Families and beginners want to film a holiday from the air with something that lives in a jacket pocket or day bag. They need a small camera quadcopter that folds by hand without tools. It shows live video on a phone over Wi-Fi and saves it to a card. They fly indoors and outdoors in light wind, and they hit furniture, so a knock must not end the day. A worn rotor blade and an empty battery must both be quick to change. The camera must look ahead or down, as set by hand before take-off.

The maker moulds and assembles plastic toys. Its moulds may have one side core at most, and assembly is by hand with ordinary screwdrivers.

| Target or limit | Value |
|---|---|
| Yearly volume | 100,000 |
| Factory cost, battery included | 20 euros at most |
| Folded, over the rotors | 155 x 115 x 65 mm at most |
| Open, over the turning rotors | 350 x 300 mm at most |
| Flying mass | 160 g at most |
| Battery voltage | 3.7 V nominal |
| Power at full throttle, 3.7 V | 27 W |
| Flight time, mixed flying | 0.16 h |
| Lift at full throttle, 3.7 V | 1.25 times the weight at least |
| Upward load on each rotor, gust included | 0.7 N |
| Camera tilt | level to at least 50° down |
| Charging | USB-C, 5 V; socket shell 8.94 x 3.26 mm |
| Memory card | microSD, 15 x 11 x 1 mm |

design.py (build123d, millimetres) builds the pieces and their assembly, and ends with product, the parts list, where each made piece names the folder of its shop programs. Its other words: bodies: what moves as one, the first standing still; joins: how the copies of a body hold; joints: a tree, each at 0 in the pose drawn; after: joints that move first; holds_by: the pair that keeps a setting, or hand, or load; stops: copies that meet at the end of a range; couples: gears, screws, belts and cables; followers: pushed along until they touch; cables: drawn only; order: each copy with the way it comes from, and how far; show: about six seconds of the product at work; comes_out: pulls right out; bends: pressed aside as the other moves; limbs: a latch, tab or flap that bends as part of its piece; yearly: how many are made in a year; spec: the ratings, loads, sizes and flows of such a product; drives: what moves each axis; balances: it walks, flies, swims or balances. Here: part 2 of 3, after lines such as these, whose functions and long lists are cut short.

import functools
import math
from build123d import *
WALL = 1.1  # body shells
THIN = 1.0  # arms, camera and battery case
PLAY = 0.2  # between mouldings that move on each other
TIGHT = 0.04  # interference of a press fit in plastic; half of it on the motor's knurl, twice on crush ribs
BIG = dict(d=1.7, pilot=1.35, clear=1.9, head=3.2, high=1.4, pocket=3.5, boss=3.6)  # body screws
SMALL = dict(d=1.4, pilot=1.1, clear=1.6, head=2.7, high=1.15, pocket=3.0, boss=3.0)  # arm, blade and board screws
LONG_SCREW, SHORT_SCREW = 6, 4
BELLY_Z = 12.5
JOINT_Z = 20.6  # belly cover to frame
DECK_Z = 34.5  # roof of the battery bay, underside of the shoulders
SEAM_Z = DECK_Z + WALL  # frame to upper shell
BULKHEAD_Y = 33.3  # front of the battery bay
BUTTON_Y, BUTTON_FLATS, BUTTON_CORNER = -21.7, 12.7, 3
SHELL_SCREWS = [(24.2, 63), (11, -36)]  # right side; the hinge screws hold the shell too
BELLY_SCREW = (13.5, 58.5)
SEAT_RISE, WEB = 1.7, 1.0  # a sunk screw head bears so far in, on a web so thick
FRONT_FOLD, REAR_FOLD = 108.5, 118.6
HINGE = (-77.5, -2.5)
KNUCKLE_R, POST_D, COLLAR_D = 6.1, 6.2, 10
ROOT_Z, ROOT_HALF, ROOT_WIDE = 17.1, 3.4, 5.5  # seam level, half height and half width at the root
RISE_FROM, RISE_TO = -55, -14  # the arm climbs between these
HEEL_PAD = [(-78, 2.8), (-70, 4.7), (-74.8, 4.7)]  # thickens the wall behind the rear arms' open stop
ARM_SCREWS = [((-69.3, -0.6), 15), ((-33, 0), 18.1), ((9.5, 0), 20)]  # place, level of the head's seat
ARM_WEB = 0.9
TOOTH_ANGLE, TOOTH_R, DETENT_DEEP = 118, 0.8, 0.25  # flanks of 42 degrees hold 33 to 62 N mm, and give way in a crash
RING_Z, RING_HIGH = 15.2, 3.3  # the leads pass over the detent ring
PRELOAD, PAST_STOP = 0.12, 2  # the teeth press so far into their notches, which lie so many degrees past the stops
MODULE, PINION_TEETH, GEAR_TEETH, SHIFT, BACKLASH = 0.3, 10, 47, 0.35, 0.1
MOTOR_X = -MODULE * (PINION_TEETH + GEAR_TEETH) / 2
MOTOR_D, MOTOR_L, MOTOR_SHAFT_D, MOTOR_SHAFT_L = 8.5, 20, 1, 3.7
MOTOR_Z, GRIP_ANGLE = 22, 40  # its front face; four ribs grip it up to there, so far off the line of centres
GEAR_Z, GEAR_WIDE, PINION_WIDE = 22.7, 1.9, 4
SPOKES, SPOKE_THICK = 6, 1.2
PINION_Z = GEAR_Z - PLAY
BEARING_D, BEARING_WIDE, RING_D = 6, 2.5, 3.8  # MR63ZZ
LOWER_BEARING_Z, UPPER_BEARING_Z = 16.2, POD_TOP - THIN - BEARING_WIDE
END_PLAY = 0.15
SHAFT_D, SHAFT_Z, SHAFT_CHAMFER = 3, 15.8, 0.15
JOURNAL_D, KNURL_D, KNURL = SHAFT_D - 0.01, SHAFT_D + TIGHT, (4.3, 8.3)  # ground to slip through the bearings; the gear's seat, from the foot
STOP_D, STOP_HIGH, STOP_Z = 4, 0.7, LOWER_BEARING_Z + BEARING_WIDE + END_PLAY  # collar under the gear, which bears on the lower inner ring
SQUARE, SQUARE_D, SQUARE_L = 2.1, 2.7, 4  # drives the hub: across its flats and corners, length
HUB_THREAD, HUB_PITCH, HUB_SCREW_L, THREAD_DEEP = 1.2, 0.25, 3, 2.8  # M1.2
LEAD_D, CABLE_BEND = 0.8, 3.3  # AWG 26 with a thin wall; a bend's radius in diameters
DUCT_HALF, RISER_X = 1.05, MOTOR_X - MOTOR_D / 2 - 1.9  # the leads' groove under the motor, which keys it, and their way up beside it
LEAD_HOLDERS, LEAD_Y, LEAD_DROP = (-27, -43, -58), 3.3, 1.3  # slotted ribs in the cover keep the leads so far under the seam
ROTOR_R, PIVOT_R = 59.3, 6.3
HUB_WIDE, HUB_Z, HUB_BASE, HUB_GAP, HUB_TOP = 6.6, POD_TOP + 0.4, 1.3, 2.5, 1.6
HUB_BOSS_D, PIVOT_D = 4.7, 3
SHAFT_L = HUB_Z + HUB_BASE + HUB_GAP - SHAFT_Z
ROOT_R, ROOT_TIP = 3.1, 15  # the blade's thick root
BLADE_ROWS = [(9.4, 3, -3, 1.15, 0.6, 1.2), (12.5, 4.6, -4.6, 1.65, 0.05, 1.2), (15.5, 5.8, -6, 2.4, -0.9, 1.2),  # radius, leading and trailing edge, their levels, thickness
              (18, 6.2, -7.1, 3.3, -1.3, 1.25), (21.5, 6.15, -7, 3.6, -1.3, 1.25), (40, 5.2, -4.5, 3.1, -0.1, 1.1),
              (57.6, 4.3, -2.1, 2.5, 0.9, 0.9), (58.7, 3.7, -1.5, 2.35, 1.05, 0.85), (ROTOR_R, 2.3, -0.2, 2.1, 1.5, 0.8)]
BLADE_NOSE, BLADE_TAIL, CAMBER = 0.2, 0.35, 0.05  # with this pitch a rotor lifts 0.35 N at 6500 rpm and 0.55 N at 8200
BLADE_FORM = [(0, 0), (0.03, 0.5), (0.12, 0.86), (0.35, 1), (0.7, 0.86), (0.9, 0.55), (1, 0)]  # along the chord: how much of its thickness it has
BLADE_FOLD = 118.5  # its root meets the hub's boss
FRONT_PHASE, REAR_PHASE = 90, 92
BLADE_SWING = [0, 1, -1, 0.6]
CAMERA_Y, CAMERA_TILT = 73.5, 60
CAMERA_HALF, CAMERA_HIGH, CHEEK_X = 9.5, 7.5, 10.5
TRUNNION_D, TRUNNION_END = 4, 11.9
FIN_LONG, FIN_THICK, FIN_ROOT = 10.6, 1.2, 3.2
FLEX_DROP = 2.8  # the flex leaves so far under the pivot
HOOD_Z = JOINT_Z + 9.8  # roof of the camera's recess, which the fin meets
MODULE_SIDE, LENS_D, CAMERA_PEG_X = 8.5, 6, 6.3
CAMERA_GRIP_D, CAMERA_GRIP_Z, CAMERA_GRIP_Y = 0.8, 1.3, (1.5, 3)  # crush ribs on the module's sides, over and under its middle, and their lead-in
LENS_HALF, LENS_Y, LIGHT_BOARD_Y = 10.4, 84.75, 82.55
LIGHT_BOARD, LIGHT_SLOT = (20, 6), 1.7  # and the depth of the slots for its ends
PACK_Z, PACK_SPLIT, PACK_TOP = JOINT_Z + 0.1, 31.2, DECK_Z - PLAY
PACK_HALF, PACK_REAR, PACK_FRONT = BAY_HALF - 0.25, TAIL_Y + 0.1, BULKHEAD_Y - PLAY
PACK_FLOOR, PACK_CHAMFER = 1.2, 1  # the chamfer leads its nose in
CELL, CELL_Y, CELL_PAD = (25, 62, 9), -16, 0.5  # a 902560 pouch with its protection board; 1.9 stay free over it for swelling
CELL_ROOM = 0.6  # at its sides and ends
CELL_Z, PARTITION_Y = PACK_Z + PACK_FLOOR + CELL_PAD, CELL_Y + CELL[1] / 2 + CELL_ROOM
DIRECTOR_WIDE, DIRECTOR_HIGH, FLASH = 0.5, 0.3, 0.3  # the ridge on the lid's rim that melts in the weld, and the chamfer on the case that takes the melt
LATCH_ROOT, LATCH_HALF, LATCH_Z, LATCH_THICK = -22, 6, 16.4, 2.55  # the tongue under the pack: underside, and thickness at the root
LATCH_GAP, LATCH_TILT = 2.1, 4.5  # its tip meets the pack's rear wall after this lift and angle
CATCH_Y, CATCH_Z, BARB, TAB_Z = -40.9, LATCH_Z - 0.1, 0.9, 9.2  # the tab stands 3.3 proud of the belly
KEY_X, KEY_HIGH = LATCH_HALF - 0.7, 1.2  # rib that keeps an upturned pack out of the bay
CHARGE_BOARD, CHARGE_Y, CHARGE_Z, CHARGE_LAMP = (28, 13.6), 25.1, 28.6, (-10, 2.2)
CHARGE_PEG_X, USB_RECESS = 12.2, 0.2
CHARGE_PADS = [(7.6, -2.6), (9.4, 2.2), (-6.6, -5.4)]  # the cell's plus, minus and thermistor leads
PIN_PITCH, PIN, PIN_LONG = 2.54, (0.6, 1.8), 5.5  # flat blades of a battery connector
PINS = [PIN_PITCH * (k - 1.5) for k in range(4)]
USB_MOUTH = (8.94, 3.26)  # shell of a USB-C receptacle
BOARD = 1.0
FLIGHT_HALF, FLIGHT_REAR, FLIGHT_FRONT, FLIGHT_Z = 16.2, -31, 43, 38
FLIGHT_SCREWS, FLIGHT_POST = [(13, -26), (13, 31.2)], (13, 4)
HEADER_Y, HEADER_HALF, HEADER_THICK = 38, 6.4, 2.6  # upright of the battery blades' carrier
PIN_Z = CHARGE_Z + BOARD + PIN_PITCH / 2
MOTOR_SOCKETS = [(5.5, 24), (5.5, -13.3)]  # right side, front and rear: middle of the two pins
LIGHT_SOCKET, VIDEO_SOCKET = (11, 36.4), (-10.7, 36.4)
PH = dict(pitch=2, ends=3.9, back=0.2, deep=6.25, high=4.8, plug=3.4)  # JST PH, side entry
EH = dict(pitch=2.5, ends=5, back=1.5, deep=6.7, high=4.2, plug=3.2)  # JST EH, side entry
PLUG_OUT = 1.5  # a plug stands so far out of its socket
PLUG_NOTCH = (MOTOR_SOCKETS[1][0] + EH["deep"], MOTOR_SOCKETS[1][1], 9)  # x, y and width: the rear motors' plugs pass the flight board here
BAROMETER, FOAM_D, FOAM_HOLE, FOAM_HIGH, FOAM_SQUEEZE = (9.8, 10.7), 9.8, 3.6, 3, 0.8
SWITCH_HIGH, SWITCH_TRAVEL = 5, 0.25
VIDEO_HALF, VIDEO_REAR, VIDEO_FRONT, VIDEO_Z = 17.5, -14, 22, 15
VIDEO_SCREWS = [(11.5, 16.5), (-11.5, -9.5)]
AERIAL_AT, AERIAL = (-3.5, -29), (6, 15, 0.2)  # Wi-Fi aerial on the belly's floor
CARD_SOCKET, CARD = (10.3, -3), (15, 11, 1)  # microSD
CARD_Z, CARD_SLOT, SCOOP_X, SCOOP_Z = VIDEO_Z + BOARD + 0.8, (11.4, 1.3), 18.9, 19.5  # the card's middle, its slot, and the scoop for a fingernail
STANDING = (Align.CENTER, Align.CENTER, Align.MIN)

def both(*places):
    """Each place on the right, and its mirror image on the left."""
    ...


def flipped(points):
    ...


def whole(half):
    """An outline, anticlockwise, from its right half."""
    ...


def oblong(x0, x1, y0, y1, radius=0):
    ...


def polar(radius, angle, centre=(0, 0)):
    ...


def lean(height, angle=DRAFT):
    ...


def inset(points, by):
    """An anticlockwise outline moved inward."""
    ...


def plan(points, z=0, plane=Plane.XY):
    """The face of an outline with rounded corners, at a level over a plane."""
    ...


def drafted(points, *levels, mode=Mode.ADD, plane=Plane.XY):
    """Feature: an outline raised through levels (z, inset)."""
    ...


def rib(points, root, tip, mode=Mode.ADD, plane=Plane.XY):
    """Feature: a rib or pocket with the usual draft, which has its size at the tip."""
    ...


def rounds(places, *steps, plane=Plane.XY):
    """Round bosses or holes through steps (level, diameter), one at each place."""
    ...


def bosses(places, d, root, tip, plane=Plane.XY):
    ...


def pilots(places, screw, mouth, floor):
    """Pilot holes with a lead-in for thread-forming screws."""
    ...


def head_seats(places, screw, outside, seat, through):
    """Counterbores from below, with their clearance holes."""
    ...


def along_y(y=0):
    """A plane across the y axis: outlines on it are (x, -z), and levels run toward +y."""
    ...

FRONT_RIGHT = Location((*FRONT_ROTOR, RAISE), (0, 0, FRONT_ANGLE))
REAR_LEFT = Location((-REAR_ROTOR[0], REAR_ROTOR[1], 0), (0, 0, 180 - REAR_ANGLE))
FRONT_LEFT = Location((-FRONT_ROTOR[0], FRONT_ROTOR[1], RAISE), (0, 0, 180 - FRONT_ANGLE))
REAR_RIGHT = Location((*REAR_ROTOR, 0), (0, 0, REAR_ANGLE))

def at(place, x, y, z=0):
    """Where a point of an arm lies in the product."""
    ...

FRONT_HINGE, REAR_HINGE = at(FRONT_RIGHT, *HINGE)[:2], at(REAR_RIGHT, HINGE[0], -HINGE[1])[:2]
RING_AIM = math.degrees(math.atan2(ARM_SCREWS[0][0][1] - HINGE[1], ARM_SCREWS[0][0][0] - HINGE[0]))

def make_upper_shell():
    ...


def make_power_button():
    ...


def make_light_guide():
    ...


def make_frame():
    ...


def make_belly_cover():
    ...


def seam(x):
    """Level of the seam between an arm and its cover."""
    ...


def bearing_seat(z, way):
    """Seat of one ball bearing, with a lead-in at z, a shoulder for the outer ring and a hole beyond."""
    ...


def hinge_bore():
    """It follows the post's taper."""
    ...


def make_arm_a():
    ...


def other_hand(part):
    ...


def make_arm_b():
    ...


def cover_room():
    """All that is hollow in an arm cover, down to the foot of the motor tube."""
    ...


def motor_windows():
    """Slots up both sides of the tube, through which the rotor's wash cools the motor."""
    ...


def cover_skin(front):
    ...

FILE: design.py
@functools.cache
def arm_cover(front):
    """Lower half of an arm with the motor's tube."""
    top = MOTOR_Z - 0.1
    with BuildPart() as braces:  # these carry the crush ribs up to the motor's front face, next to the mesh
        for x in (MOTOR_X - 3.6, MOTOR_X + 3.6):
            for y in (2.3, -9.3):
                rib(oblong(x - 0.55, x + 0.55, y, y + 7), THIN, top)
        add(rounds([(MOTOR_X, 0)], (0, MOTOR_D + 0.06), (top - 0.4, MOTOR_D + 0.1 + 2 * lean(MOTOR_L)), (top, MOTOR_D + 0.9)), mode=Mode.SUBTRACT)
    with BuildPart() as holders:
        for x in LEAD_HOLDERS:
            rib(oblong(x - 0.5, x + 0.5, LEAD_Y - LEAD_D - 1.1, ROOT_WIDE), seam(x) - ROOT_HALF, seam(x) - 0.15)
            drafted(oblong(x - 2, x + 2, LEAD_Y - LEAD_D, LEAD_Y + LEAD_D), (seam(x) - LEAD_DROP - 0.55, 0.03), (seam(x) - 0.5, 0.02), (seam(x) - 0.1, -0.3), mode=Mode.SUBTRACT)
    with BuildPart() as inside:
        for k, (place, seat) in enumerate(ARM_SCREWS):
            add(bosses([place], SMALL["pocket"] + 1.9, seat - 4, seat + ARM_WEB + 0.7 * bool(k)))
        add(bosses([(0, 0)], BEARING_D + 2 * THIN, 15.2, LOWER_BEARING_Z + BEARING_WIDE))
        drafted(oblong(HINGE[0] - KNUCKLE_R, ARM_SCREWS[0][0][0], -9, 6), (ROOT_Z - ROOT_HALF, 0), (RING_Z - 0.1, 0))  # thicker floor round the hinge's eye
        rib(HEEL_PAD, ROOT_Z - ROOT_HALF, ROOT_Z)
        add([braces.part, holders.part])
        add(cover_room(), mode=Mode.INTERSECT)
    with BuildPart() as cover:
        add(cover_skin(front))
        add(cover_room(), mode=Mode.SUBTRACT)
        add(inside.part)
        grips = [polar(MOTOR_D / 2 - TIGHT + 0.45, turn + side * GRIP_ANGLE, (MOTOR_X, 0)) for turn in (0, 180) for side in (1, -1)]
        add(rounds(grips, (1.5, 0.9), (top - 0.9, 0.9), (top - 0.4, 0.4)))  # crush ribs
        add([motor_windows(), *hinge_bore(), *bearing_seat(LOWER_BEARING_Z + BEARING_WIDE, -1)], mode=Mode.SUBTRACT)
        for k, (place, seat) in enumerate(ARM_SCREWS):
            add(head_seats([place], SMALL, seat - 6, seat, seat + ARM_WEB), mode=Mode.SUBTRACT)
            if k:  # the arm's bosses pilot in these
                add(rounds([place], (seat + ARM_WEB, SMALL["boss"] + 0.1), (seat + ARM_WEB + 0.7, SMALL["boss"] + 0.3)), mode=Mode.SUBTRACT)
    return cover.part


def make_front_cover_a():
    return arm_cover(True)


def make_front_cover_b():
    return other_hand(arm_cover(True))


def make_rear_cover_a():
    return arm_cover(False)


def make_rear_cover_b():
    return other_hand(arm_cover(False))


def make_detent_ring():
    """Two toothed spring fingers round the post, and an eye that keys them to the arm."""
    bore, eye = POST_D / 2 + 0.15, math.dist(HINGE, ARM_SCREWS[0][0])
    with BuildPart() as ring:
        with BuildSketch():
            Circle(2 * bore)
            Circle(bore, mode=Mode.SUBTRACT)
            Polygon((0, 0), polar(9, TOOTH_ANGLE + 20), (-12, 0), polar(9, -TOOTH_ANGLE - 20), align=None, mode=Mode.SUBTRACT)
            with Locations(*[polar(POST_D / 2 - DETENT_DEEP - PRELOAD + TOOTH_R, side * TOOTH_ANGLE) for side in (1, -1)]):
                Circle(TOOTH_R)
            with Locations((0.3, 0)):  # the fingers taper toward their teeth
                Circle(bore + 1.35, mode=Mode.INTERSECT)
            with Locations((bore + 2, 0)):
                Rectangle(3, 2.4)
            with Locations((eye, 0)):
                Circle(SMALL["boss"] / 2 + THIN)
                Circle(SMALL["boss"] / 2 + 0.07, mode=Mode.SUBTRACT)
        extrude(amount=RING_HIGH)
        add(rounds([(eye, 0)], (0, SMALL["pocket"] + 2.4), (ARM_SCREWS[0][1] + ARM_WEB - RING_Z, SMALL["pocket"] + 2.2)), mode=Mode.SUBTRACT)  # the eye lies on the cover's boss
        add(rounds([(eye, 0)], (RING_HIGH - 0.3, SMALL["boss"]), (RING_HIGH, SMALL["boss"] + 0.7)), mode=Mode.SUBTRACT)
    return ring.part


# ---- Rotor drive
def gear_outline(teeth, shift, backlash):
    """Involute teeth of 20 degrees, the first on the x axis."""
    pitch, pressure = MODULE * teeth / 2, math.radians(20)
    base, tip, root = pitch * math.cos(pressure), pitch + MODULE * (0.95 + shift), pitch - MODULE * (1.25 - shift)
    involute = lambda r: math.tan(a := math.acos(min(base / r, 1))) - a
    thick = MODULE * (math.pi / 2 + 2 * shift * math.tan(pressure)) - backlash
    half = lambda r: math.degrees(thick / (2 * pitch) + involute(pitch) - involute(r))
    middle = (max(root, base) + tip) / 2
    edges = []
    for k in range(teeth):
        turn, step = 360 * k / teeth, 360 / teeth
        up, down = ([polar(r, turn + side * half(r)) for r in (root, middle, tip)] for side in (-1, 1))
        edges += [Edge.make_three_point_arc(*up), Edge.make_line(up[2], down[2]), Edge.make_three_point_arc(*down[::-1]), Edge.make_line(down[0], polar(root, turn + step - half(root)))]
    return Face(Wire(edges))


def make_pinion():
    with BuildPart() as pinion:
        extrude(gear_outline(PINION_TEETH, SHIFT, 0), amount=PINION_WIDE)
        floor = MOTOR_Z + MOTOR_SHAFT_L - PINION_Z  # the shaft's end stops the press
        add(rounds([(0, 0)], (0, MOTOR_SHAFT_D + 0.3), (0.3, MOTOR_SHAFT_D - TIGHT / 2), (floor, MOTOR_SHAFT_D - TIGHT / 2)), mode=Mode.SUBTRACT)
    return pinion.part


def make_spur_gear():
    foot, top = STOP_Z + STOP_HIGH - GEAR_Z, UPPER_BEARING_Z - END_PLAY - GEAR_Z
    with BuildPart() as gear:
        extrude(gear_outline(GEAR_TEETH, -SHIFT, BACKLASH), amount=GEAR_WIDE)
        Cylinder(5.6, 3 * GEAR_WIDE, mode=Mode.SUBTRACT)
        with BuildSketch(Plane.XY.offset(GEAR_WIDE / 2)):
            with PolarLocations(3.8, SPOKES):
                Rectangle(4.6, 1.1)  # spokes
        extrude(amount=SPOKE_THICK / 2, both=True)
        add(rounds([(0, 0)], (foot, 4.9), (GEAR_WIDE / 2, 5), (top - 0.4, 4.96), (top, RING_D + 0.2)))  # it stands on the shaft's collar and bears on the upper inner ring
        add(rounds([(0, 0)], (foot, SHAFT_D + 0.4), (foot + 0.3, SHAFT_D), (top, SHAFT_D)), mode=Mode.SUBTRACT)
    return gear.part


def make_rotor_shaft():
    neck, stop = SHAFT_L - SQUARE_L, STOP_Z - SHAFT_Z
    with BuildPart() as shaft:
        add(rounds([(0, 0)], (0, JOURNAL_D - 2 * SHAFT_CHAMFER), (SHAFT_CHAMFER, JOURNAL_D), (stop, JOURNAL_D), (stop, STOP_D), (stop + STOP_HIGH, STOP_D), (stop + STOP_HIGH, KNURL_D),
                   (KNURL[1], KNURL_D), (KNURL[1], JOURNAL_D), (neck - 0.3, JOURNAL_D), (neck, SQUARE_D), (SHAFT_L - SHAFT_CHAMFER, SQUARE_D), (SHAFT_L, SQUARE_D - 2 * SHAFT_CHAMFER)))
        with BuildSketch(Plane.XY.offset(neck)):
            Circle(SHAFT_D)
            Rectangle(SQUARE, SQUARE, mode=Mode.SUBTRACT)
        extrude(amount=SQUARE_L, mode=Mode.SUBTRACT)
        with Locations((0, 0, SHAFT_L)):
            Hole(HUB_THREAD / 2, THREAD_DEEP)
            Hole((HUB_THREAD - HUB_PITCH) / 2, THREAD_DEEP + 2 * HUB_PITCH)
    return shaft.part


# ---- Rotor
PIVOTS = [(PIVOT_R, 0), (-PIVOT_R, 0)]


def make_hub_base():
    with BuildPart() as base:
        with BuildSketch():
            SlotCenterToCenter(2 * PIVOT_R, HUB_WIDE)
        extrude(amount=HUB_BASE)
        chamfer(base.edges().group_by(Axis.Z)[0], 0.25)
        add(bosses([(0, 0)], HUB_BOSS_D, HUB_BASE, HUB_BASE + HUB_GAP))
        socket = SQUARE / 2 + 0.06  # slips off the shaft's square, so that the blades can be changed
        drafted(oblong(-socket, socket, -socket, socket, 0.4), (0, -0.2), (0.3, -0.03), (HUB_BASE + HUB_GAP, 0), mode=Mode.SUBTRACT)
        add(rounds(PIVOTS, (0, 2.6), (0.1, 2.6), (0.6, SMALL["clear"]), (HUB_BASE, SMALL["clear"])), mode=Mode.SUBTRACT)  # blade screws from below
    return base.part


def make_hub_top():
    with BuildPart() as top:
        with BuildSketch():
            SlotCenterToCenter(2 * PIVOT_R, HUB_WIDE)
        extrude(amount=HUB_TOP)
        chamfer(top.edges().group_by(Axis.Z)[-1], 0.35)  # it slides under the shoulder when the arm folds
        with BuildSketch(Plane.XY.offset(HUB_TOP)):  # shallow fields between the ribs
            SlotCenterToCenter(2 * PIVOT_R, HUB_WIDE - 1.4)
            Rectangle(4 * PIVOT_R, 0.5, mode=Mode.SUBTRACT)
            with GridLocations(5.7, 0, 3, 1):
                Rectangle(0.5, HUB_WIDE, mode=Mode.SUBTRACT)
            Circle(1.8, mode=Mode.SUBTRACT)
        extrude(amount=-0.3, taper=35, mode=Mode.SUBTRACT)
        add(rounds(PIVOTS, (0, PIVOT_D), (0.2 - HUB_GAP, PIVOT_D), (-HUB_GAP, PIVOT_D - 0.3)))
        add(pilots(PIVOTS, SMALL, -HUB_GAP, SHORT_SCREW + 0.6 - HUB_BASE - HUB_GAP), mode=Mode.SUBTRACT)
        with Locations((0, 0, HUB_TOP)):
            CounterBoreHole(HUB_THREAD / 2 + 0.08, 1.2, 0.7)
    return top.part


def blade_section(radius, lead, trail, lead_z, trail_z, thick):
    """A cambered aerofoil with a round nose and a thin tail."""
    def skin(side):
        points = []
        for t, full in BLADE_FORM:
            land = BLADE_NOSE + (BLADE_TAIL - BLADE_NOSE) * t
            middle = lead_z + (trail_z - lead_z) * t + CAMBER * (lead - trail) * 4 * t * (1 - t)
            points.append((radius - PIVOT_R, lead + (trail - lead) * t, middle + side * (land + (thick - land) * full) / 2))
        return Edge.make_spline(points, parameters=[t ** 0.75 for t, _ in BLADE_FORM])
    top, bottom = skin(1), skin(-1)
    return Face(Wire([top, Edge.make_line(top @ 1, bottom @ 1), bottom, Edge.make_line(bottom @ 0, top @ 0)]))


@functools.cache
def make_blade_a():
    """Turns anticlockwise, seen from above."""
    straight = BLADE_ROWS[0][0] - PIVOT_R + 0.1
    with BuildPart() as blade:
        with BuildSketch():
            with BuildLine():
                Line((straight, ROOT_R), (0, ROOT_R))
                ThreePointArc((0, ROOT_R), (-ROOT_R, 0), (0, -ROOT_R))
                Line((0, -ROOT_R), (straight, -ROOT_R))
                Spline((straight, -ROOT_R), (6.6, -2.1), (ROOT_TIP - PIVOT_R, 0), (6.6, 2.1), (straight, ROOT_R))
            make_face()
            Circle((PIVOT_D + PLAY) / 2, mode=Mode.SUBTRACT)
        extrude(amount=HUB_GAP - PLAY)
        chamfer(blade.faces().sort_by(Axis.Z)[-1].outer_wire().edges(), 0.25)
        loft([blade_section(*row) for row in BLADE_ROWS], ruled=True)
    return blade.part


def make_blade_b():
    return other_hand(make_blade_a())


# ---- Camera and headlights
CAMERA_FRONT = [(0, CAMERA_HALF, CAMERA_HIGH, 3), (4.5, 9.35, 7.2, 3.4), (6.5, 7.7, 5.7, 3)]  # y, half width, half height, corner radius
CAMERA_BACK = [(0, CAMERA_HALF, CAMERA_HIGH, 3), (-4, 9.35, 7.1, 3.4), (-6, 8, 5.5, 3)]


def camera_half(rows, depth):
    way = math.copysign(1, rows[-1][0])
    shifts = (0.3 * bool(depth), 0.5 * depth, depth * (1 if way > 0 else 1.2))
    with BuildPart() as part:
        loft([plan(inset(oblong(-half, half, -high, high, radius), depth * (0.6 if y == rows[-1][0] else 1)), y - way * shift, along_y())
              for (y, half, high, radius), shift in zip(rows, shifts)], ruled=True)
    return part.part


def half_trunnions(way):
    with BuildPart() as part:
        with Locations(*[Location((side * (TRUNNION_END + 8.8) / 2, 0, 0), (0, 90, 0)) for side in (1, -1)]):
            Cylinder(TRUNNION_D / 2, TRUNNION_END - 8.8)
        split(bisect_by=along_y(), keep=Keep.TOP if way > 0 else Keep.BOTTOM)
    return part.part


def make_camera_front():
    face = CAMERA_FRONT[-1][0]
    with BuildPart() as blocks:  # these key the module and take the pegs
        block = oblong(MODULE_SIDE / 2 + 0.15, CAMERA_HALF, -1.9, 1.9)
        for points in (block, flipped(block)):
            rib(points, face, 0, plane=along_y())
        grips = both(*[(MODULE_SIDE / 2 - TIGHT + CAMERA_GRIP_D / 2, side * CAMERA_GRIP_Z) for side in (1, -1)])
        add(rounds(grips, (CAMERA_GRIP_Y[0], 0.3), (CAMERA_GRIP_Y[1], CAMERA_GRIP_D), (face, CAMERA_GRIP_D), plane=along_y()))  # crush ribs keep the module level
        add(camera_half(CAMERA_FRONT, THIN / 2), mode=Mode.INTERSECT)
    with BuildPart() as front:
        add(camera_half(CAMERA_FRONT, 0))
        add(camera_half(CAMERA_FRONT, THIN), mode=Mode.SUBTRACT)
        add([blocks.part, half_trunnions(1)])
        add(rounds([(0, 0)], (face - 0.5, 9.6), (face + 1.8, 8.8), (face + 2.2, 8.2), plane=along_y()))  # bezel
        add(rounds(both((CAMERA_PEG_X, 0)), (0, 2.2), (0.2, 1.9), (4.6, 1.84), plane=along_y()), mode=Mode.SUBTRACT)
        add(rounds([(0, 0)], (face - 1.1, LENS_D + 0.1), (face + 1.6, LENS_D + 0.16), (face + 2.2, LENS_D + 0.9), plane=along_y()), mode=Mode.SUBTRACT)
    return front.part


def make_camera_back():
    face = CAMERA_BACK[-1][0]
    with BuildPart() as back:
        add(camera_half(CAMERA_BACK, 0))
        add(camera_half(CAMERA_BACK, THIN), mode=Mode.SUBTRACT)
        add(half_trunnions(-1))
        add(bosses(both((CAMERA_PEG_X, 0)), 2.5, face + 0.5, 0, plane=along_y()))
        add(rounds(both((CAMERA_PEG_X, 0)), (0, 1.8), (2.7, 1.8), (3, 1.4), plane=along_y()))
        add(bosses(both((2.6, 0)), 1.6, face + 0.5, 1.45, plane=along_y()))  # these hold the module on its seat
        for x in (6, -6):  # stop fins
            loft([plan(oblong(x - 1.3, x + 1.3, -FIN_ROOT, 0.04), face + 0.5, along_y()), plan(oblong(x - 1.2, x + 1.2, -FIN_THICK, -0.01), -FIN_LONG, along_y())])
        drafted(oblong(-6.4, 6.4, FLEX_DROP - 0.5, FLEX_DROP + 0.5), (face - 1, 0), (face + 1.5, 0), mode=Mode.SUBTRACT, plane=along_y())  # passes the flex's end, 12.5 wide
    return back.part


def make_headlight_lens():
    with BuildPart() as lens:
        high = (SEAM_Z - HOOD_Z - WALL) / 2 - 0.04
        drafted(oblong(-LENS_HALF - 1, LENS_HALF + 1, -high, high), (-1.05, 0), (-0.05, 0), plane=along_y())  # flange behind the wall
        drafted(oblong(-LENS_HALF, LENS_HALF, -high, high, 0.5), (-0.05, 0.01), (1.4, 0.05), (1.8, 0.5), plane=along_y())
    return lens.part


# ---- Battery
PACK = oblong(-PACK_HALF, PACK_HALF, PACK_REAR, PACK_FRONT, 1.5)
PAD_OUTLINE = inset(oblong(-CELL[0] / 2, CELL[0] / 2, -CELL[1] / 2, CELL[1] / 2, 5), 3)


def pack_ports():
    """Openings on the pack's seam for the USB-C socket and the power socket."""
    with BuildPart() as part:
        with BuildSketch(Plane.YZ.offset(-PACK_HALF - 1)):
            with Locations((CHARGE_Y, PACK_SPLIT)):
                SlotOverall(USB_MOUTH[0] + 0.5, USB_MOUTH[1] + 0.4)
        extrude(amount=3.2)
        with Locations((0, PACK_FRONT - 0.6, PIN_Z)):
            Box(4 * PIN_PITCH + 0.6, 3.2, PIN_PITCH + 0.3)
    return part.part


def pack_half(end, depth, floor=None):
    """Half of the pack as a solid, depth under its outside."""
    way, floor = math.copysign(1, end - PACK_SPLIT), floor or depth
    with BuildPart() as part:
        drafted(PACK, (PACK_SPLIT - way * 0.3 * bool(depth), depth), (end - way * (floor + 0.4), depth + lean(end - PACK_SPLIT)), (end - way * floor, depth + lean(end - PACK_SPLIT) + 0.4))
        with BuildSketch(Plane.YZ):
            y, z = PACK_FRONT - 0.42 * depth - PACK_CHAMFER - 0.2, end - way * floor
            Polygon((y - 0.6 * depth, z), (y + 2, z), (y + 2, z - way * 0.7 * (2 + 0.6 * depth)), align=None)
        extrude(amount=PACK_HALF + 1, both=True, mode=Mode.SUBTRACT)
    return part.part


def rim_ring(outer, inner, deep):
    """A ring under the pack's seam between two insets, each given at the seam and at its depth."""
    with BuildPart() as part:
        for (top, foot), mode in ((outer, Mode.ADD), (inner, Mode.SUBTRACT)):
            drafted(PACK, (PACK_SPLIT, top), (PACK_SPLIT - deep, foot), mode=mode)
    return part.part


def energy_director():
    middle = (THIN - FLASH) / 2
    return rim_ring((middle - DIRECTOR_WIDE / 2, middle - 0.04), (middle + DIRECTOR_WIDE / 2, middle + 0.04), DIRECTOR_HIGH)


def flash_trap():
    return rim_ring((THIN - FLASH, THIN + 0.02), (THIN + 0.12, THIN + 0.12), FLASH)


def latch_gap(end=PACK_REAR - 0.5):
    """The room in which the tongue bends, and the hollow of its tab; both open to the rear."""
    top, tip = LATCH_Z + LATCH_THICK, PACK_Z - LATCH_GAP
    slope = (top - tip) / (LATCH_ROOT - PACK_REAR)
    with BuildPart() as part:
        loft([plan(oblong(-half, half, -roof, -floor), y, along_y()) for y, half, roof, floor in (
            (LATCH_ROOT, LATCH_HALF + 0.3, PACK_Z - lean(LATCH_ROOT - PACK_REAR), top),
            (end, LATCH_HALF + 0.3 + lean(LATCH_ROOT - end), PACK_Z + lean(PACK_REAR - end), tip - slope * (PACK_REAR - end)))])
        loft([plan(oblong(-half, half, -roof, -floor, 0.4), y, along_y()) for y, half, roof, floor in (
            (CATCH_Y - WALL - 2, LATCH_HALF - 1.5, LATCH_Z - 0.1, TAB_Z + 4.4), (PACK_REAR, LATCH_HALF - 1.4, LATCH_Z, TAB_Z + 1.5),
            (end, LATCH_HALF - 1.4 + lean(PACK_REAR - end), LATCH_Z + lean(PACK_REAR - end), TAB_Z + 1.5 - lean(PACK_REAR - end)))], ruled=True)
    return part.part

def latch():
    """A tongue under the closed floor, with its barb and a stepped tab: a fingertip lifts it and draws the pack in one move."""
    front = CATCH_Y - WALL - 0.5
    steps = [(front - 1.4 * k - run, TAB_Z + 3 - k) for k in range(4) for run in (0, 1.2)]
    with BuildPart() as part:
        with BuildSketch(Plane.YZ):
            Polygon((PACK_REAR + 0.12, PACK_Z + 0.5), (PACK_REAR + 0.25, TAB_Z), *steps[-2::-1], (front + 0.1, LATCH_Z),
                    (CATCH_Y + 0.15, LATCH_Z), (CATCH_Y + 0.15, LATCH_Z - BARB), (CATCH_Y + 0.7, LATCH_Z - BARB), (CATCH_Y + 3, LATCH_Z),
                    (LATCH_ROOT + 2, LATCH_Z), (LATCH_ROOT + 16, PACK_Z), (LATCH_ROOT + 16, PACK_Z + 0.5), align=None)
        extrude(amount=LATCH_HALF + 0.2, both=True)
        drafted(oblong(-LATCH_HALF, LATCH_HALF, PACK_REAR - 1, 0), (TAB_Z, 0.02), (PACK_Z + 0.5, -lean(PACK_Z - TAB_Z)), mode=Mode.INTERSECT)
        for x in (-2.6, 2.6):  # three ribs brace the root
            rib(oblong(x - 2.05, x + 2.05, LATCH_ROOT + 2, 0), LATCH_Z - 1, PACK_Z + 1, mode=Mode.SUBTRACT)
    return part.part


def make_battery_case():
    floor, wall = PACK_Z + 0.6, PACK_HALF - 0.7
    with BuildPart() as partition:  # between cell and charger
        rib(oblong(-wall, wall, PARTITION_Y, PARTITION_Y + THIN), floor, PACK_SPLIT - FLASH - 0.1)
        for x, wide in (((CHARGE_PADS[0][0] + CHARGE_PADS[1][0]) / 2, 3.8), (CHARGE_PADS[2][0], 1.2)):  # the cell's leads drop in here
            rib(oblong(x - wide / 2, x + wide / 2, PARTITION_Y - 1, PARTITION_Y + 2), PACK_SPLIT, CELL_Z + 0.3, mode=Mode.SUBTRACT)
    with BuildPart() as case:
        add(pack_half(PACK_Z, 0))
        add([pack_half(PACK_Z, THIN, PACK_FLOOR), pack_ports(), flash_trap()], mode=Mode.SUBTRACT)
        add([partition.part, latch()])
        add(latch_gap(), mode=Mode.SUBTRACT)
        rib(oblong(KEY_X - 0.5, KEY_X + 0.5, LATCH_ROOT + 10, PACK_FRONT - 1.5), floor, PACK_Z - KEY_HIGH)
        for y in (CELL_Y - 20, CELL_Y, CELL_Y + 20):  # these centre the cell, and lead it in
            for side in (1, -1):
                x = CELL[0] / 2 + CELL_ROOM
                loft([plan(oblong(side * inner, side * wall, y - half, y + half), z) for z, inner, half in ((floor, x, 0.55), (CELL_Z + 3, x + 0.05, 0.5), (CELL_Z + 6, wall - 0.4, 0.47))], ruled=True)
        for y in (CHARGE_Y - 5.6, CHARGE_Y + 5):  # ledges for the charging board
            ledge = oblong(CHARGE_PEG_X - 0.1, wall, y - 0.5, y + 0.5)
            for points in (ledge, flipped(ledge)):
                rib(points, floor, CHARGE_Z)
        rib(oblong(CHARGE_PEG_X - 1, wall, CHARGE_Y - 1, CHARGE_Y + 1), floor, CHARGE_Z)
        add(rounds([(CHARGE_PEG_X, CHARGE_Y)], (CHARGE_Z, 1.5), (CHARGE_Z + BOARD, 1.48), (CHARGE_Z + BOARD + 0.4, 1.1)))  # takes the push of the drone's blades on the board
        with BuildSketch(Plane.XY.offset(PACK_Z)):
            with Locations((-2, CHARGE_Y)):
                with GridLocations(2.4, 0, 5, 1):
                    SlotOverall(9, 1.2, rotation=90)  # air passes the charger, from here to the lid's slots
            with Locations((CHARGE_LAMP[0], CHARGE_Y + CHARGE_LAMP[1])):
                Circle(0.75)  # the charge lamp shows here
        extrude(amount=PACK_FLOOR, mode=Mode.SUBTRACT)
    return case.part


def battery_lid(ridge):
    """ridge: the energy director on its rim, or the bead that the weld makes of it."""
    with BuildPart() as lip:
        drafted(PACK, (PACK_TOP - 0.6, THIN - 0.3), (PACK_SPLIT, THIN - 0.3))
        drafted(PACK, (PACK_SPLIT, THIN + 0.08), (PACK_SPLIT - 0.9, THIN + 0.1), (PACK_SPLIT - 1.2, THIN + 0.3))
        drafted(PACK, (PACK_TOP, THIN + 1.06), (PACK_SPLIT - 2, THIN + 1), mode=Mode.SUBTRACT)
        drafted(oblong(-20, 20, PACK_REAR + 4, PARTITION_Y - 0.3), (PACK_Z, 0), (PACK_TOP, 0), mode=Mode.INTERSECT)
    with BuildPart() as lid:
        add(pack_half(PACK_TOP, 0))
        add(pack_half(PACK_TOP, THIN), mode=Mode.SUBTRACT)
        add(ridge)
        add(pack_ports(), mode=Mode.SUBTRACT)
        add(lip.part)
        rib(oblong(-12.2, 12.2, PARTITION_Y, PARTITION_Y + THIN), PACK_TOP - 0.5, PACK_SPLIT - FLASH + 0.1)
        add(bosses([(12.3, CHARGE_Y - 5.3), (12.3, CHARGE_Y + 4.6), (-9.5, CHARGE_Y - 5.9)], 1.4, PACK_TOP - 0.5, CHARGE_Z + BOARD + 0.1))  # these keep the board on its ledges, clear of the weld
        with BuildSketch(Plane.XY.offset(PACK_TOP)):
            with Locations((0, PARTITION_Y + 4.2)):
                with GridLocations(2.4, 0, 7, 1):
                    SlotOverall(4.6, 1.2, rotation=90)  # vents
        extrude(amount=-THIN, mode=Mode.SUBTRACT)
    return lid.part


def make_battery_lid():
    return battery_lid(flash_trap())


def make_cell_pad():
    with BuildPart() as pad:
        extrude(plan(PAD_OUTLINE), amount=CELL_PAD)
    return pad.part


def make_barometer_foam():
    """A ring of open cells round the sensor: air passes, draughts don't, and no glue comes near the port."""
    with BuildPart() as foam:
        Cylinder(FOAM_D / 2, FOAM_HIGH, align=STANDING)
        Hole(FOAM_HOLE / 2)
    return foam.part


# ---- Bare circuit boards
NOTCH = oblong(PLUG_NOTCH[0], FLIGHT_HALF, PLUG_NOTCH[1] - PLUG_NOTCH[2] / 2, PLUG_NOTCH[1] + PLUG_NOTCH[2] / 2, 1)
FLIGHT_OUTLINE = whole([(FLIGHT_HALF, FLIGHT_REAR, 1.5), NOTCH[1], NOTCH[0], NOTCH[3], NOTCH[2], (FLIGHT_HALF, FLIGHT_FRONT, 1.5)])
VIDEO_OUTLINE = oblong(-VIDEO_HALF, VIDEO_HALF, VIDEO_REAR, VIDEO_FRONT, 1.5)
CHARGE_OUTLINE = oblong(-CHARGE_BOARD[0] / 2, CHARGE_BOARD[0] / 2, -CHARGE_BOARD[1] / 2, CHARGE_BOARD[1] / 2, 1)
LIGHT_OUTLINE = oblong(-LIGHT_BOARD[0] / 2, LIGHT_BOARD[0] / 2, -LIGHT_BOARD[1] / 2, LIGHT_BOARD[1] / 2, 0.5)


def bare_board(outline, holes=()):
    with BuildPart() as board:
        extrude(plan(outline), amount=BOARD)
        if holes:
            with Locations(*holes):
                Hole(SMALL["clear"] / 2)
    return board.part


def make_flight_board():
    return bare_board(FLIGHT_OUTLINE, both(*FLIGHT_SCREWS))


def make_video_board():
    return bare_board(VIDEO_OUTLINE, VIDEO_SCREWS)


def make_charging_board():
    return bare_board(CHARGE_OUTLINE, [(CHARGE_PEG_X, 0)])


def make_light_board():
    return bare_board(LIGHT_OUTLINE)


# ---- Bought parts
def screw(d, length, head):
    """A cross-recessed screw; head: steps (level, diameter) from the shank upward."""
    with BuildPart() as part:
        add(rounds([(0, 0)], (-length, 0.6 * d), (0.4 * d - length, d), *head))
        with BuildSketch(Plane.XY.offset(head[-1][0])):
            Rectangle(d, 0.25 * d)
            Rectangle(0.25 * d, d)
        extrude(amount=-0.35 * d, mode=Mode.SUBTRACT)
    return part.part


def pan_head(size):
    return (0, size["d"]), (0, size["head"]), (0.58 * size["high"], size["head"]), (size["high"], 0.7 * size["head"])


def make_shell_screw():
    return screw(BIG["d"], LONG_SCREW, pan_head(BIG))


def make_small_screw():
    return screw(SMALL["d"], SHORT_SCREW, pan_head(SMALL))


def make_blade_screw():
    return screw(SMALL["d"], SHORT_SCREW, ((-0.6, SMALL["d"]), (-0.05, 2.5), (0, 2.5)))


def make_hub_screw():
    return screw(HUB_THREAD, HUB_SCREW_L, ((0, HUB_THREAD), (0, 2), (0.4, 2), (0.6, 1.6)))


def make_motor_can():
    with BuildPart() as can:
        Cylinder(MOTOR_D / 2, MOTOR_L, align=(Align.CENTER, Align.CENTER, Align.MAX))
        fillet(can.edges().group_by(Axis.Z)[-1], 0.4)
        Cylinder(1.5, 0.3, align=STANDING)  # front bush
        drafted(oblong(-2.2, 1, 0.05 - DUCT_HALF, DUCT_HALF - 0.05), (-MOTOR_L, 0), (-MOTOR_L - 0.6, 0), (-MOTOR_L - 0.9, 0.25))  # the leads leave this boss of the brush cap sideways
        with Locations((0, 0, 0.3)):
            Hole(MOTOR_SHAFT_D / 2 + 0.03, MOTOR_L - 1.5)
    return can.part


def make_motor_shaft():
    with BuildPart() as shaft:
        with Locations((0, 0, 3 - MOTOR_L)):
            Cylinder(MOTOR_SHAFT_D / 2, MOTOR_SHAFT_L + MOTOR_L - 3, align=STANDING)
        chamfer(shaft.edges().group_by(Axis.Z)[-1], 0.1)
    return shaft.part


def make_bearing_outer_ring():
    with BuildPart() as ring:
        Cylinder(BEARING_D / 2, BEARING_WIDE, align=STANDING)
        chamfer(ring.edges().filter_by(GeomType.CIRCLE), 0.1)
        Hole(RING_D / 2 + 0.04)
        with Locations((0, 0, 0), (0, 0, BEARING_WIDE)):
            Cylinder(BEARING_D / 2 - 0.4, 0.3, mode=Mode.SUBTRACT)  # the shields lie below the faces
    return ring.part


def make_bearing_inner_ring():
    with BuildPart() as ring:
        Cylinder(RING_D / 2, BEARING_WIDE, align=STANDING)
        Hole(SHAFT_D / 2)
    return ring.part


def make_friction_ring():
    with BuildPart() as ring:
        Torus(TRUNNION_D / 2 + 0.6, 0.6)
    return ring.part


def make_camera_module():
    with BuildPart() as module:
        with Locations((0, 3.5, 0)):
            Box(MODULE_SIDE, 4, MODULE_SIDE)
        add(rounds([(0, 0)], (5.5, LENS_D), (8.1, LENS_D), (8.1, 3.6), (7.7, 3), (8, 1.5), plane=along_y()))
    return module.part


def make_cell():
    with BuildPart() as cell:
        Box(*CELL, align=STANDING)
        fillet(cell.edges().filter_by(Axis.Y), 2)
    return cell.part


def make_battery_pins():
    """Four pointed blades in their carrier; it hangs under the flight board."""
    drop, half, face = FLIGHT_Z - PIN_Z, HEADER_THICK / 2, BULKHEAD_Y - HEADER_Y
    with BuildPart() as header:
        drafted(oblong(-HEADER_HALF, HEADER_HALF, -half, half), (0, 0), (-drop - half, 0))
        drafted(oblong(-2 * PIN_PITCH, 2 * PIN_PITCH, face, 0), (half - drop, 0), (-half - drop, 0))
        for x in PINS:
            loft([plan(oblong(x - wide / 2, x + wide / 2, drop - high / 2, drop + high / 2), y, along_y())
                  for y, wide, high in ((face, *PIN), (face - PIN_LONG + 0.9, *PIN), (face - PIN_LONG, 0.25, 0.9))], ruled=True)
    return header.part


def make_battery_socket():
    with BuildPart() as socket:
        with Locations((0, -4.25, 0)):
            Box(4 * PIN_PITCH, 8.5, PIN_PITCH, align=STANDING)
        for x in PINS:  # slots with lead-ins
            loft([plan(oblong(x - wide / 2, x + wide / 2, -(PIN_PITCH + high) / 2, (high - PIN_PITCH) / 2), y, along_y())
                  for y, wide, high in ((0, PIN[0] + 1.1, PIN[1] + 0.5), (-0.7, PIN[0] + 0.04, PIN[1] + 0.1), (-6.5, PIN[0] + 0.04, PIN[1] + 0.1))], ruled=True, mode=Mode.SUBTRACT)
    return socket.part


def make_usb_socket():
    with BuildPart() as socket:
        with BuildSketch(Plane.YZ):
            with Locations((0, USB_MOUTH[1] / 2)):
                SlotOverall(*USB_MOUTH)
        extrude(amount=6.8)
        with BuildSketch(Plane.YZ):
            with Locations((0, USB_MOUTH[1] / 2)):
                SlotOverall(8.34, 2.56)  # USB-C mouth
                Rectangle(6.69, 0.7, mode=Mode.SUBTRACT)
        extrude(amount=6.2, mode=Mode.SUBTRACT)
    return socket.part


def wire_socket(kind, poles):
    """Side-entry socket with a keyway; the plug comes from +x."""
    wide = kind["pitch"] * (poles - 1) + kind["ends"]
    with BuildPart() as socket:
        with Locations(((kind["deep"] - kind["back"]) / 2, 0, 0)):
            Box(kind["deep"] + kind["back"], wide, kind["high"], align=STANDING)
        with Locations((kind["deep"], 0, 0.6)):
            Box(10, wide - 1.2, kind["plug"], align=STANDING, mode=Mode.SUBTRACT)
            Box(10, 1.4, 5, align=STANDING, mode=Mode.SUBTRACT)
    return socket.part


def wire_plug(kind, poles):
    wide = kind["pitch"] * (poles - 1) + kind["ends"]
    with BuildPart() as plug:
        with Locations((kind["deep"] + PLUG_OUT - 3.25, 0, 0.6)):
            Box(6.5, wide - 1.2 + TIGHT, kind["plug"], align=STANDING)
            Box(6.5, 1.3, kind["plug"] + 0.6, align=STANDING)
        with Locations((kind["deep"] + PLUG_OUT - 0.4, 0, 0.2)):
            Box(0.8, wide - 0.1, kind["high"] - 0.3, align=STANDING)  # grip
    return plug.part


def make_motor_socket():
    return wire_socket(EH, 2)


def make_motor_plug():
    return wire_plug(EH, 2)


def make_two_pole_socket():
    return wire_socket(PH, 2)


def make_two_pole_plug():
    return wire_plug(PH, 2)


def make_four_pole_socket():
    return wire_socket(PH, 4)


def make_four_pole_plug():
    return wire_plug(PH, 4)


def make_switch_body():
    with BuildPart() as body:
        Box(6, 6, 3.5, align=STANDING)
        with GridLocations(7.5, 4.5, 2, 2):
            Box(1.5, 0.7, 0.3, align=STANDING)
        with Locations((0, 0, 3.5)):
            Cylinder(1.85, 2.6, mode=Mode.SUBTRACT)
    return body.part


def make_switch_plunger():
    with BuildPart() as plunger:
        add(rounds([(0, 0)], (2.2 + SWITCH_TRAVEL, 3.5), (SWITCH_HIGH - 0.15, 3.5), (SWITCH_HIGH, 3.2)))
    return plunger.part


def make_card_socket():
    with BuildPart() as socket:
        Box(11.4, 12, 1.5, align=STANDING)
        with Locations((2, 0, 0.25)):
            Box(14, CARD[1] + 0.1, CARD[2] + 0.1, align=STANDING, mode=Mode.SUBTRACT)
    return socket.part


def make_aerial():
    with BuildPart() as aerial:
        with BuildSketch():
            RectangleRounded(*AERIAL[:2], 0.5)
        extrude(amount=AERIAL[2])
    return aerial.part


def make_memory_card():
    with BuildPart() as card:
        with BuildSketch():
            RectangleRounded(CARD[0], CARD[1], 0.8)
        extrude(amount=CARD[2])
    return card.part


# ---- Where the pieces stand: name, place, hand (1 is A), hub angle and fold of each arm
ARMS = [("front right", FRONT_RIGHT, 1, FRONT_PHASE, FRONT_FOLD), ("rear left", REAR_LEFT, 1, -REAR_PHASE, REAR_FOLD),
        ("front left", FRONT_LEFT, -1, -FRONT_PHASE, FRONT_FOLD), ("rear right", REAR_RIGHT, -1, REAR_PHASE, REAR_FOLD)]
PODS = [arm[1] for arm in ARMS]
HUBS = [place * Pos(0, 0, HUB_Z) * Rot(0, 0, phase) for _, place, _, phase, _ in ARMS]
BLADES = [hub * Rot(0, 0, 180 * n) * Pos(PIVOT_R, 0, HUB_BASE + PLAY / 2) * Rot(0, 0, ARMS[k][2] * BLADE_SWING[2 * (k % 2) + n]) for k, hub in enumerate(HUBS) for n in (0, 1)]
BEARINGS = [place * Pos(0, 0, z) for place in PODS for z in (LOWER_BEARING_Z, UPPER_BEARING_Z)]
UPWARD = Rot(180, 0, 0)  # a screw that is driven from below
CAMERA = Pos(0, CAMERA_Y, JOINT_Z)
ON_FLIGHT_BOARD = FLIGHT_Z + BOARD
SOCKETS = [Pos(side * x, y, ON_FLIGHT_BOARD) * Rot(0, 0, 90 - 90 * side) for side, (x, y) in zip((1, -1, -1, 1), MOTOR_SOCKETS * 2)]
LAMP_SOCKET = Pos(*LIGHT_SOCKET, ON_FLIGHT_BOARD) * Rot(0, 0, 90)
LINK_SOCKET = Pos(*VIDEO_SOCKET, ON_FLIGHT_BOARD) * Rot(0, 0, 90)
LIGHT_Z = HOOD_Z + WALL + LIGHT_BOARD[1] / 2

if __name__ == "__main__":
    arm_a, arm_b, blade_a, blade_b = make_arm_a(), make_arm_b(), make_blade_a(), make_blade_b()
    detent, pinion, gear, shaft = make_detent_ring(), make_pinion(), make_spur_gear(), make_rotor_shaft()
    can, spindle, outer, inner = make_motor_can(), make_motor_shaft(), make_bearing_outer_ring(), make_bearing_inner_ring()
    hub_base, hub_top, friction_ring = make_hub_base(), make_hub_top(), make_friction_ring()
    shell_screw, small_screw, blade_screw, hub_screw = make_shell_screw(), make_small_screw(), make_blade_screw(), make_hub_screw()
    socket, plug = make_motor_socket(), make_motor_plug()
    assembly = Compound(children=[
        Location() * make_frame(),  # Frame-1
        Location() * make_belly_cover(),  # Belly cover-1
        Location() * make_upper_shell(),  # Upper shell-1
        Location() * make_power_button(),  # Power button-1
        Location() * make_light_guide(),  # Light guide-1
        Pos(0, LENS_Y, (SEAM_Z + HOOD_Z + WALL) / 2) * make_headlight_lens(),  # Headlight lens-1
        *[place * arm_a for place in PODS[:2]],  # Arm A
        *[place * arm_b for place in PODS[2:]],  # Arm B
        FRONT_RIGHT * make_front_cover_a(),  # Front cover A-1
        REAR_LEFT * make_rear_cover_a(),  # Rear cover A-1
        FRONT_LEFT * make_front_cover_b(),  # Front cover B-1
        REAR_RIGHT * make_rear_cover_b(),  # Rear cover B-1
        *[place * Pos(HINGE[0], hand * HINGE[1], RING_Z) * Rot(0, 0, hand * RING_AIM) * detent for _, place, hand, *_ in ARMS],  # Detent ring
        *[place * Pos(MOTOR_X, 0, MOTOR_Z) * can for place in PODS],  # Motor can
        *[place * Pos(MOTOR_X, 0, MOTOR_Z) * spindle for place in PODS],  # Motor shaft
        *[place * Pos(MOTOR_X, 0, PINION_Z) * pinion for place in PODS],  # Pinion
        *[place * Pos(0, 0, GEAR_Z) * gear for place in PODS],  # Spur gear
        *[place * Pos(0, 0, SHAFT_Z - HUB_Z) * shaft for place in HUBS],  # Rotor shaft
        *[place * outer for place in BEARINGS],  # Bearing outer ring
        *[place * inner for place in BEARINGS],  # Bearing inner ring
        *[place * hub_base for place in HUBS],  # Hub base
        *[place * Pos(0, 0, HUB_BASE + HUB_GAP) * hub_top for place in HUBS],  # Hub top
        *[place * blade_a for place in BLADES[:4]],  # Blade A
        *[place * blade_b for place in BLADES[4:]],  # Blade B
        *[place * Pos(x, y, 0.1) * UPWARD * blade_screw for place in HUBS for x, y in PIVOTS],  # Blade screw
        *[place * Pos(0, 0, HUB_BASE + HUB_GAP + HUB_TOP - 0.7) * hub_screw for place in HUBS],  # Hub screw
        *[place * Pos(x, hand * y, z) * UPWARD * small_screw for _, place, hand, *_ in ARMS for (x, y), z in ARM_SCREWS],  # Small screw
        *[Pos(x, y, BELLY_Z + SEAT_RISE) * UPWARD * shell_screw for x, y in both(REAR_HINGE)],  # Shell screw
        *[Pos(x, y, JOINT_Z - WEB) * UPWARD * shell_screw for x, y in both(BELLY_SCREW)],  # Shell screw
        *[Pos(x, y, DECK_Z + SEAT_RISE) * UPWARD * shell_screw for x, y in both(FRONT_HINGE, *SHELL_SCREWS)],  # Shell screw
        *[Pos(x, y, VIDEO_Z + BOARD) * small_screw for x, y in VIDEO_SCREWS],  # Small screw
        *[Pos(x, y, ON_FLIGHT_BOARD) * small_screw for x, y in both(*FLIGHT_SCREWS)],  # Small screw
        CAMERA * make_camera_front(),  # Camera front-1
        CAMERA * make_camera_back(),  # Camera back-1
        CAMERA * make_camera_module(),  # Camera module-1
        *[CAMERA * Pos(side * (CAMERA_HALF + CHEEK_X) / 2, 0, 0) * Rot(0, 90, 0) * friction_ring for side in (1, -1)],  # Friction ring
        Pos(0, 0, FLIGHT_Z) * make_flight_board(),  # Flight board-1
        Pos(0, BUTTON_Y, ON_FLIGHT_BOARD) * make_switch_body(),  # Switch body-1
        Pos(0, BUTTON_Y, ON_FLIGHT_BOARD) * make_switch_plunger(),  # Switch plunger-1
        Pos(*BAROMETER, ON_FLIGHT_BOARD) * make_barometer_foam(),  # Barometer foam-1
        Pos(0, HEADER_Y, FLIGHT_Z) * make_battery_pins(),  # Battery pins-1
        *[place * socket for place in SOCKETS],  # Motor socket
        *[place * plug for place in SOCKETS],  # Motor plug
        LAMP_SOCKET * make_two_pole_socket(),  # Two pole socket-1
        LAMP_SOCKET * make_two_pole_plug(),  # Two pole plug-1
        LINK_SOCKET * make_four_pole_socket(),  # Four pole socket-1
        LINK_SOCKET * make_four_pole_plug(),  # Four pole plug-1
        Pos(0, LIGHT_BOARD_Y - BOARD, LIGHT_Z) * Rot(-90, 0, 0) * make_light_board(),  # Light board-1
        Pos(0, 0, VIDEO_Z) * make_video_board(),  # Video board-1
        Pos(*CARD_SOCKET, VIDEO_Z + BOARD) * make_card_socket(),  # Card socket-1
        Pos(CARD_SOCKET[0] + 2.5, CARD_SOCKET[1], CARD_Z - CARD[2] / 2) * make_memory_card(),  # Memory card-1
        Pos(*AERIAL_AT, BELLY_Z + WALL) * make_aerial(),  # Aerial-1
        Location() * make_battery_case(),  # Battery case-1
        Location() * make_battery_lid(),  # Battery lid-1
        Pos(0, CELL_Y, CELL_Z) * make_cell(),  # Cell-1
        Pos(0, CELL_Y, CELL_Z - CELL_PAD) * make_cell_pad(),  # Cell pad-1
        Pos(0, CHARGE_Y, CHARGE_Z) * make_charging_board(),  # Charging board-1
        Pos(0, PACK_FRONT, CHARGE_Z + BOARD) * make_battery_socket(),  # Battery socket-1
        Pos(USB_RECESS - PACK_HALF, CHARGE_Y, CHARGE_Z + BOARD) * make_usb_socket(),  # USB socket-1
    ])


# ---- The product
def made(folder, material="ABS", finish="#3c3d40 plastic", **more):
    return {"folder": folder, "material": material, "finish": finish, **more}


def bought(name, material, finish, grams, **more):
    return {"bought": name, "material": material, "finish": finish, "grams": grams, **more}


def own_screw(name, d, pitch, start, length):
    return {"bought": name, "material": "steel", "finish": "blackened steel", "threads": [{"male": True, "d": d, "pitch": pitch, "from": [0, 0, start], "to": [0, 0, -length]}]}


def copies(name, first, last):
    return [f"{name}-{k}" for k in range(first, last + 1)]


def put(names, way=None, travel=30, **more):
    return {"put": [names] if isinstance(names, str) else names, **({"from": list(way), "travel": travel} if way else {}), **more}


def cable(d, finish, *points):
    """A cable of straight runs between corners (body, place), bent round each of them."""
    spots = [Vector(place) for _, place in points]
    ways = [(end - start).normalized() for start, end in zip(spots, spots[1:])]
    through = [(points[0][0], spots[0], ways[0])]
    for (body, _), spot, come, go in zip(points[1:], spots[1:], ways, ways[1:]):
        run = CABLE_BEND * max(d, LEAD_D) * math.tan(math.radians(come.get_angle(go)) / 2)
        through += [(body, spot - come * run, come), (body, spot + go * run, go)]
    through.append((points[-1][0], spots[-1], ways[-1]))
    return {"d": d, "finish": finish, "through": [[body, list(spot), list(way)] for body, spot, way in through]}


def beside(points, offsets):
    """The corners of one lead of a pair, each so far to the right of the pair's middle."""
    spots = [Vector(place) for _, place in points]
    for k, ((body, _), offset) in enumerate(zip(points, offsets)):
        way = (spots[min(k + 1, len(spots) - 1)] - spots[k]).normalized() if k < len(spots) - 1 else Vector()
        way += (spots[k] - spots[k - 1]).normalized() if k else Vector()
        yield body, spots[k] + way.cross(Vector(UP)).normalized() * offset


UP, DOWN = (0, 0, 1), (0, 0, -1)
DARK = "#2a2b2d plastic"
MOTOR = "coreless motor 8.5 x 20, shaft 1 with a knurled end, 3.7 V, 53500 rpm, 0.4 ohm, 3 A"
BEARING = "ball bearing MR63ZZ 3 x 6 x 2.5"
SWITCH = "tactile switch 6 x 6 x 5, surface mount, 2.6 N"
# A motor's pair of leads: along its groove, up the duct, through the holders and over the detent ring; then a slack loop for the fold, front and rear
LEADS_IN_ARM = [(MOTOR_X - 2.2, 0, THIN + 0.45), (RISER_X, 0, THIN + 0.45), (RISER_X, 0, 21.9), (-18.5, 0, 21.9), (LEAD_HOLDERS[0] + 2, LEAD_Y, seam(LEAD_HOLDERS[0] + 2) - LEAD_DROP),
                (RISE_FROM, LEAD_Y, ROOT_Z - LEAD_DROP), (-63, LEAD_Y, ROOT_Z - LEAD_DROP), (-71.5, LEAD_Y, RING_Z + RING_HIGH + 0.45), (-79.2, 1.3, RING_Z + RING_HIGH + 0.45),
                (-83.9, -2.6, RING_Z + RING_HIGH + 0.45)]
LEAD_RISE_X, PLUG_Z = 17.6, ON_FLIGHT_BOARD + 2.2
LEAD_LOOPS = [[(15.5, 34.8, 42), (9.5, 34.2, 46.5), (10.5, 27.5, 47.3), (LEAD_RISE_X, 27.5, 46)], [(11.5, -28.5, 16.5), (11.5, -21, 16), (LEAD_RISE_X, -20, 16.5), (LEAD_RISE_X, -14.5, 17)]]
bodies, joins, joints, stops, couples, drives, bends, cables = {"body": ["Frame-1"]}, [], [], [], [], [], [], []
arm_groups, rotor_groups, stowed, swung = [], [], {}, {}

for k, (name, place, hand, phase, fold) in enumerate(ARMS, 1):
    front, letter, side = name.startswith("front"), "A" if hand > 0 else "B", 1 if name.endswith("right") else -1
    arm, cover = f"Arm {letter}-{2 - k % 2}", f"{name.split()[0].title()} cover {letter}-1"
    blades = copies(f"Blade {letter}", *((1, 2) if front else (3, 4)))
    outers, inners = copies("Bearing outer ring", 2 * k - 1, 2 * k), copies("Bearing inner ring", 2 * k - 1, 2 * k)
    arm_screws, blade_screws = copies("Small screw", 3 * k - 2, 3 * k), copies("Blade screw", 2 * k - 1, 2 * k)
    post, turning = "Frame-1" if front else "Belly cover-1", [0, 0, hand]
    bodies[f"{name} arm"] = [arm, cover, f"Detent ring-{k}", f"Motor can-{k}", *outers, *arm_screws]
    bodies[f"{name} motor"] = [f"Motor shaft-{k}", f"Pinion-{k}"]
    bodies[f"{name} rotor"] = [f"Rotor shaft-{k}", f"Spur gear-{k}", *inners, f"Hub base-{k}", f"Hub top-{k}", f"Hub screw-{k}", *blade_screws]
    joins += [[f"Motor can-{k}", cover, "press"], [outers[0], cover, "press"], [outers[1], arm, "press"], [f"Pinion-{k}", f"Motor shaft-{k}", "press"],
              [f"Spur gear-{k}", f"Rotor shaft-{k}", "press"],
              [inners[0], f"Rotor shaft-{k}", "press"]]
    outer_first = [1, 2] if front else [2, 1]
    stowed[name] = {f"{name} rotor": 45 - abs(phase) if front else abs(phase) - 135, f"{name} blade {outer_first[0]}": BLADE_FOLD - 1.5, f"{name} blade {outer_first[1]}": -57}
    swung[name] = {f"{name} fold": fold}
    joints += [{"name": f"{name} fold", "type": "hinge", "on": "body", "moves": f"{name} arm", "at": at(place, HINGE[0], hand * HINGE[1], ROOT_Z), "axis": [0, 0, -hand],
                "range": [0, fold], "holds_by": [f"Detent ring-{k}", post], "lifted": True},
               {"name": f"{name} rotor", "type": "hinge", "on": f"{name} arm", "moves": f"{name} rotor", "at": at(place, 0, 0, GEAR_Z), "axis": turning},
               {"name": f"{name} motor", "type": "hinge", "on": f"{name} arm", "moves": f"{name} motor", "at": at(place, MOTOR_X, 0, MOTOR_Z), "axis": turning}]
    for n, blade in enumerate(blades, 1):
        bodies[f"{name} blade {n}"] = [blade]
        ends = [end - BLADE_SWING[n - 1 if front else n + 1] for end in (-BLADE_FOLD, BLADE_FOLD)]
        joints.append({"name": f"{name} blade {n}", "type": "hinge", "on": f"{name} rotor", "moves": f"{name} blade {n}", "at": at(BLADES[2 * k + n - 3], 0, 0, 1), "axis": turning,
                       "range": ends, "holds_by": "load"})
        stops += [{"joint": f"{name} blade {n}", "at": end, "between": [blade, f"Hub base-{k}"]} for end in ends]
    stops += [{"joint": f"{name} fold", "at": 0, "between": [arm, post]},
              {"joint": f"{name} fold", "at": fold, "between": [arm, "Frame-1"]}]
    bends.append([f"Detent ring-{k}", post])
    couples.append({"follows": f"{name} motor", "drive": f"{name} rotor", "ratio": -GEAR_TEETH / PINION_TEETH, "between": [f"Pinion-{k}", f"Spur gear-{k}"]})
    # 0.65 mN m/A, less 0.15 A idle, x 4.7 x 0.88: 3.2 mN m at 1.3 A in a hover, 5 at 2 A, 5.5 at 2.2 A for seconds.
    # With 0.05 ohm in the leads and 0.045 in the pack, full thrust is 1.7 times the weight on a full cell, 1.4 at 3.7 V and 1.3 at 3.5 V.
    drives.append({"joint": f"{name} rotor", "by": [f"Motor can-{k}", f"Motor shaft-{k}"], "rated": 0.005, "peak": 0.0055, "speed": 49000, "brake": False})
    socket_x, socket_y = MOTOR_SOCKETS[not front]
    route = [*[(f"{name} arm", at(place, x, hand * y, z)) for x, y, z in LEADS_IN_ARM],
             *[("body", (side * x, y, z)) for x, y, z in (*LEAD_LOOPS[not front], (LEAD_RISE_X, socket_y, PLUG_Z), (socket_x + EH["deep"] + PLUG_OUT, socket_y, PLUG_Z))]]
    for n, colour in zip((1, -1), ("red", "blue") if hand > 0 else ("white", "black")):  # plus on pin 1; red marks a clockwise motor
        cables.append(cable(LEAD_D, f"{colour} plastic", *beside(route, [n * LEAD_D / 2] * (len(route) - 2) + [n * EH["pitch"] / 2] * 2)))
    arm_groups += [{"group": f"{name} motor", "steps": [put([f"Motor can-{k}", f"Motor shaft-{k}"]), put(f"Pinion-{k}", UP, 8)]},
                   {"group": f"{name} gear", "steps": [put(f"Rotor shaft-{k}"), put(f"Spur gear-{k}", UP, 14)]},
                   {"group": f"{name} top", "steps": [put(arm), put([outers[1], inners[1]], DOWN, 14)]},
                   {"group": f"{name} arm", "steps": [put(cover), put([outers[0], inners[0]], UP, 10), put(f"@{name} motor", UP), put(f"@{name} gear", UP, 15),
                                                      put(f"Detent ring-{k}", UP, 10), put(f"@{name} top", UP, 20), put(arm_screws, DOWN, 45)]}]
    rotor_groups.append({"group": f"{name} rotor", "steps": [put(f"Hub top-{k}"), put(blades, DOWN, 8), put(f"Hub base-{k}", DOWN, 8), put(blade_screws, DOWN, 8)]})

for joint in joints:  # blades are laid back first, and the rear arms fold before the front ones
    if joint["name"].endswith("fold"):
        end, side, _ = joint["name"].split()
        joint["after"] = {**stowed[f"rear {side}"], **({**swung[f"rear {side}"], **stowed[f"front {side}"]} if end == "front" else {})}

PACK_PIECES = ["Battery case-1", "Battery lid-1", "Cell-1", "Cell pad-1", "Charging board-1", "Battery socket-1", "USB socket-1"]
WIRE_SOCKETS = [*copies("Motor socket", 1, 4), "Two pole socket-1", "Four pole socket-1"]
LINK_PADS = [(-15.4, 13.2 + 2.1 * n) for n in range(4)]
LIGHT_PADS = [(-1.5, 0.8), (1.5, 0.8)]
AERIAL_PAD = (14.4, -6.4)
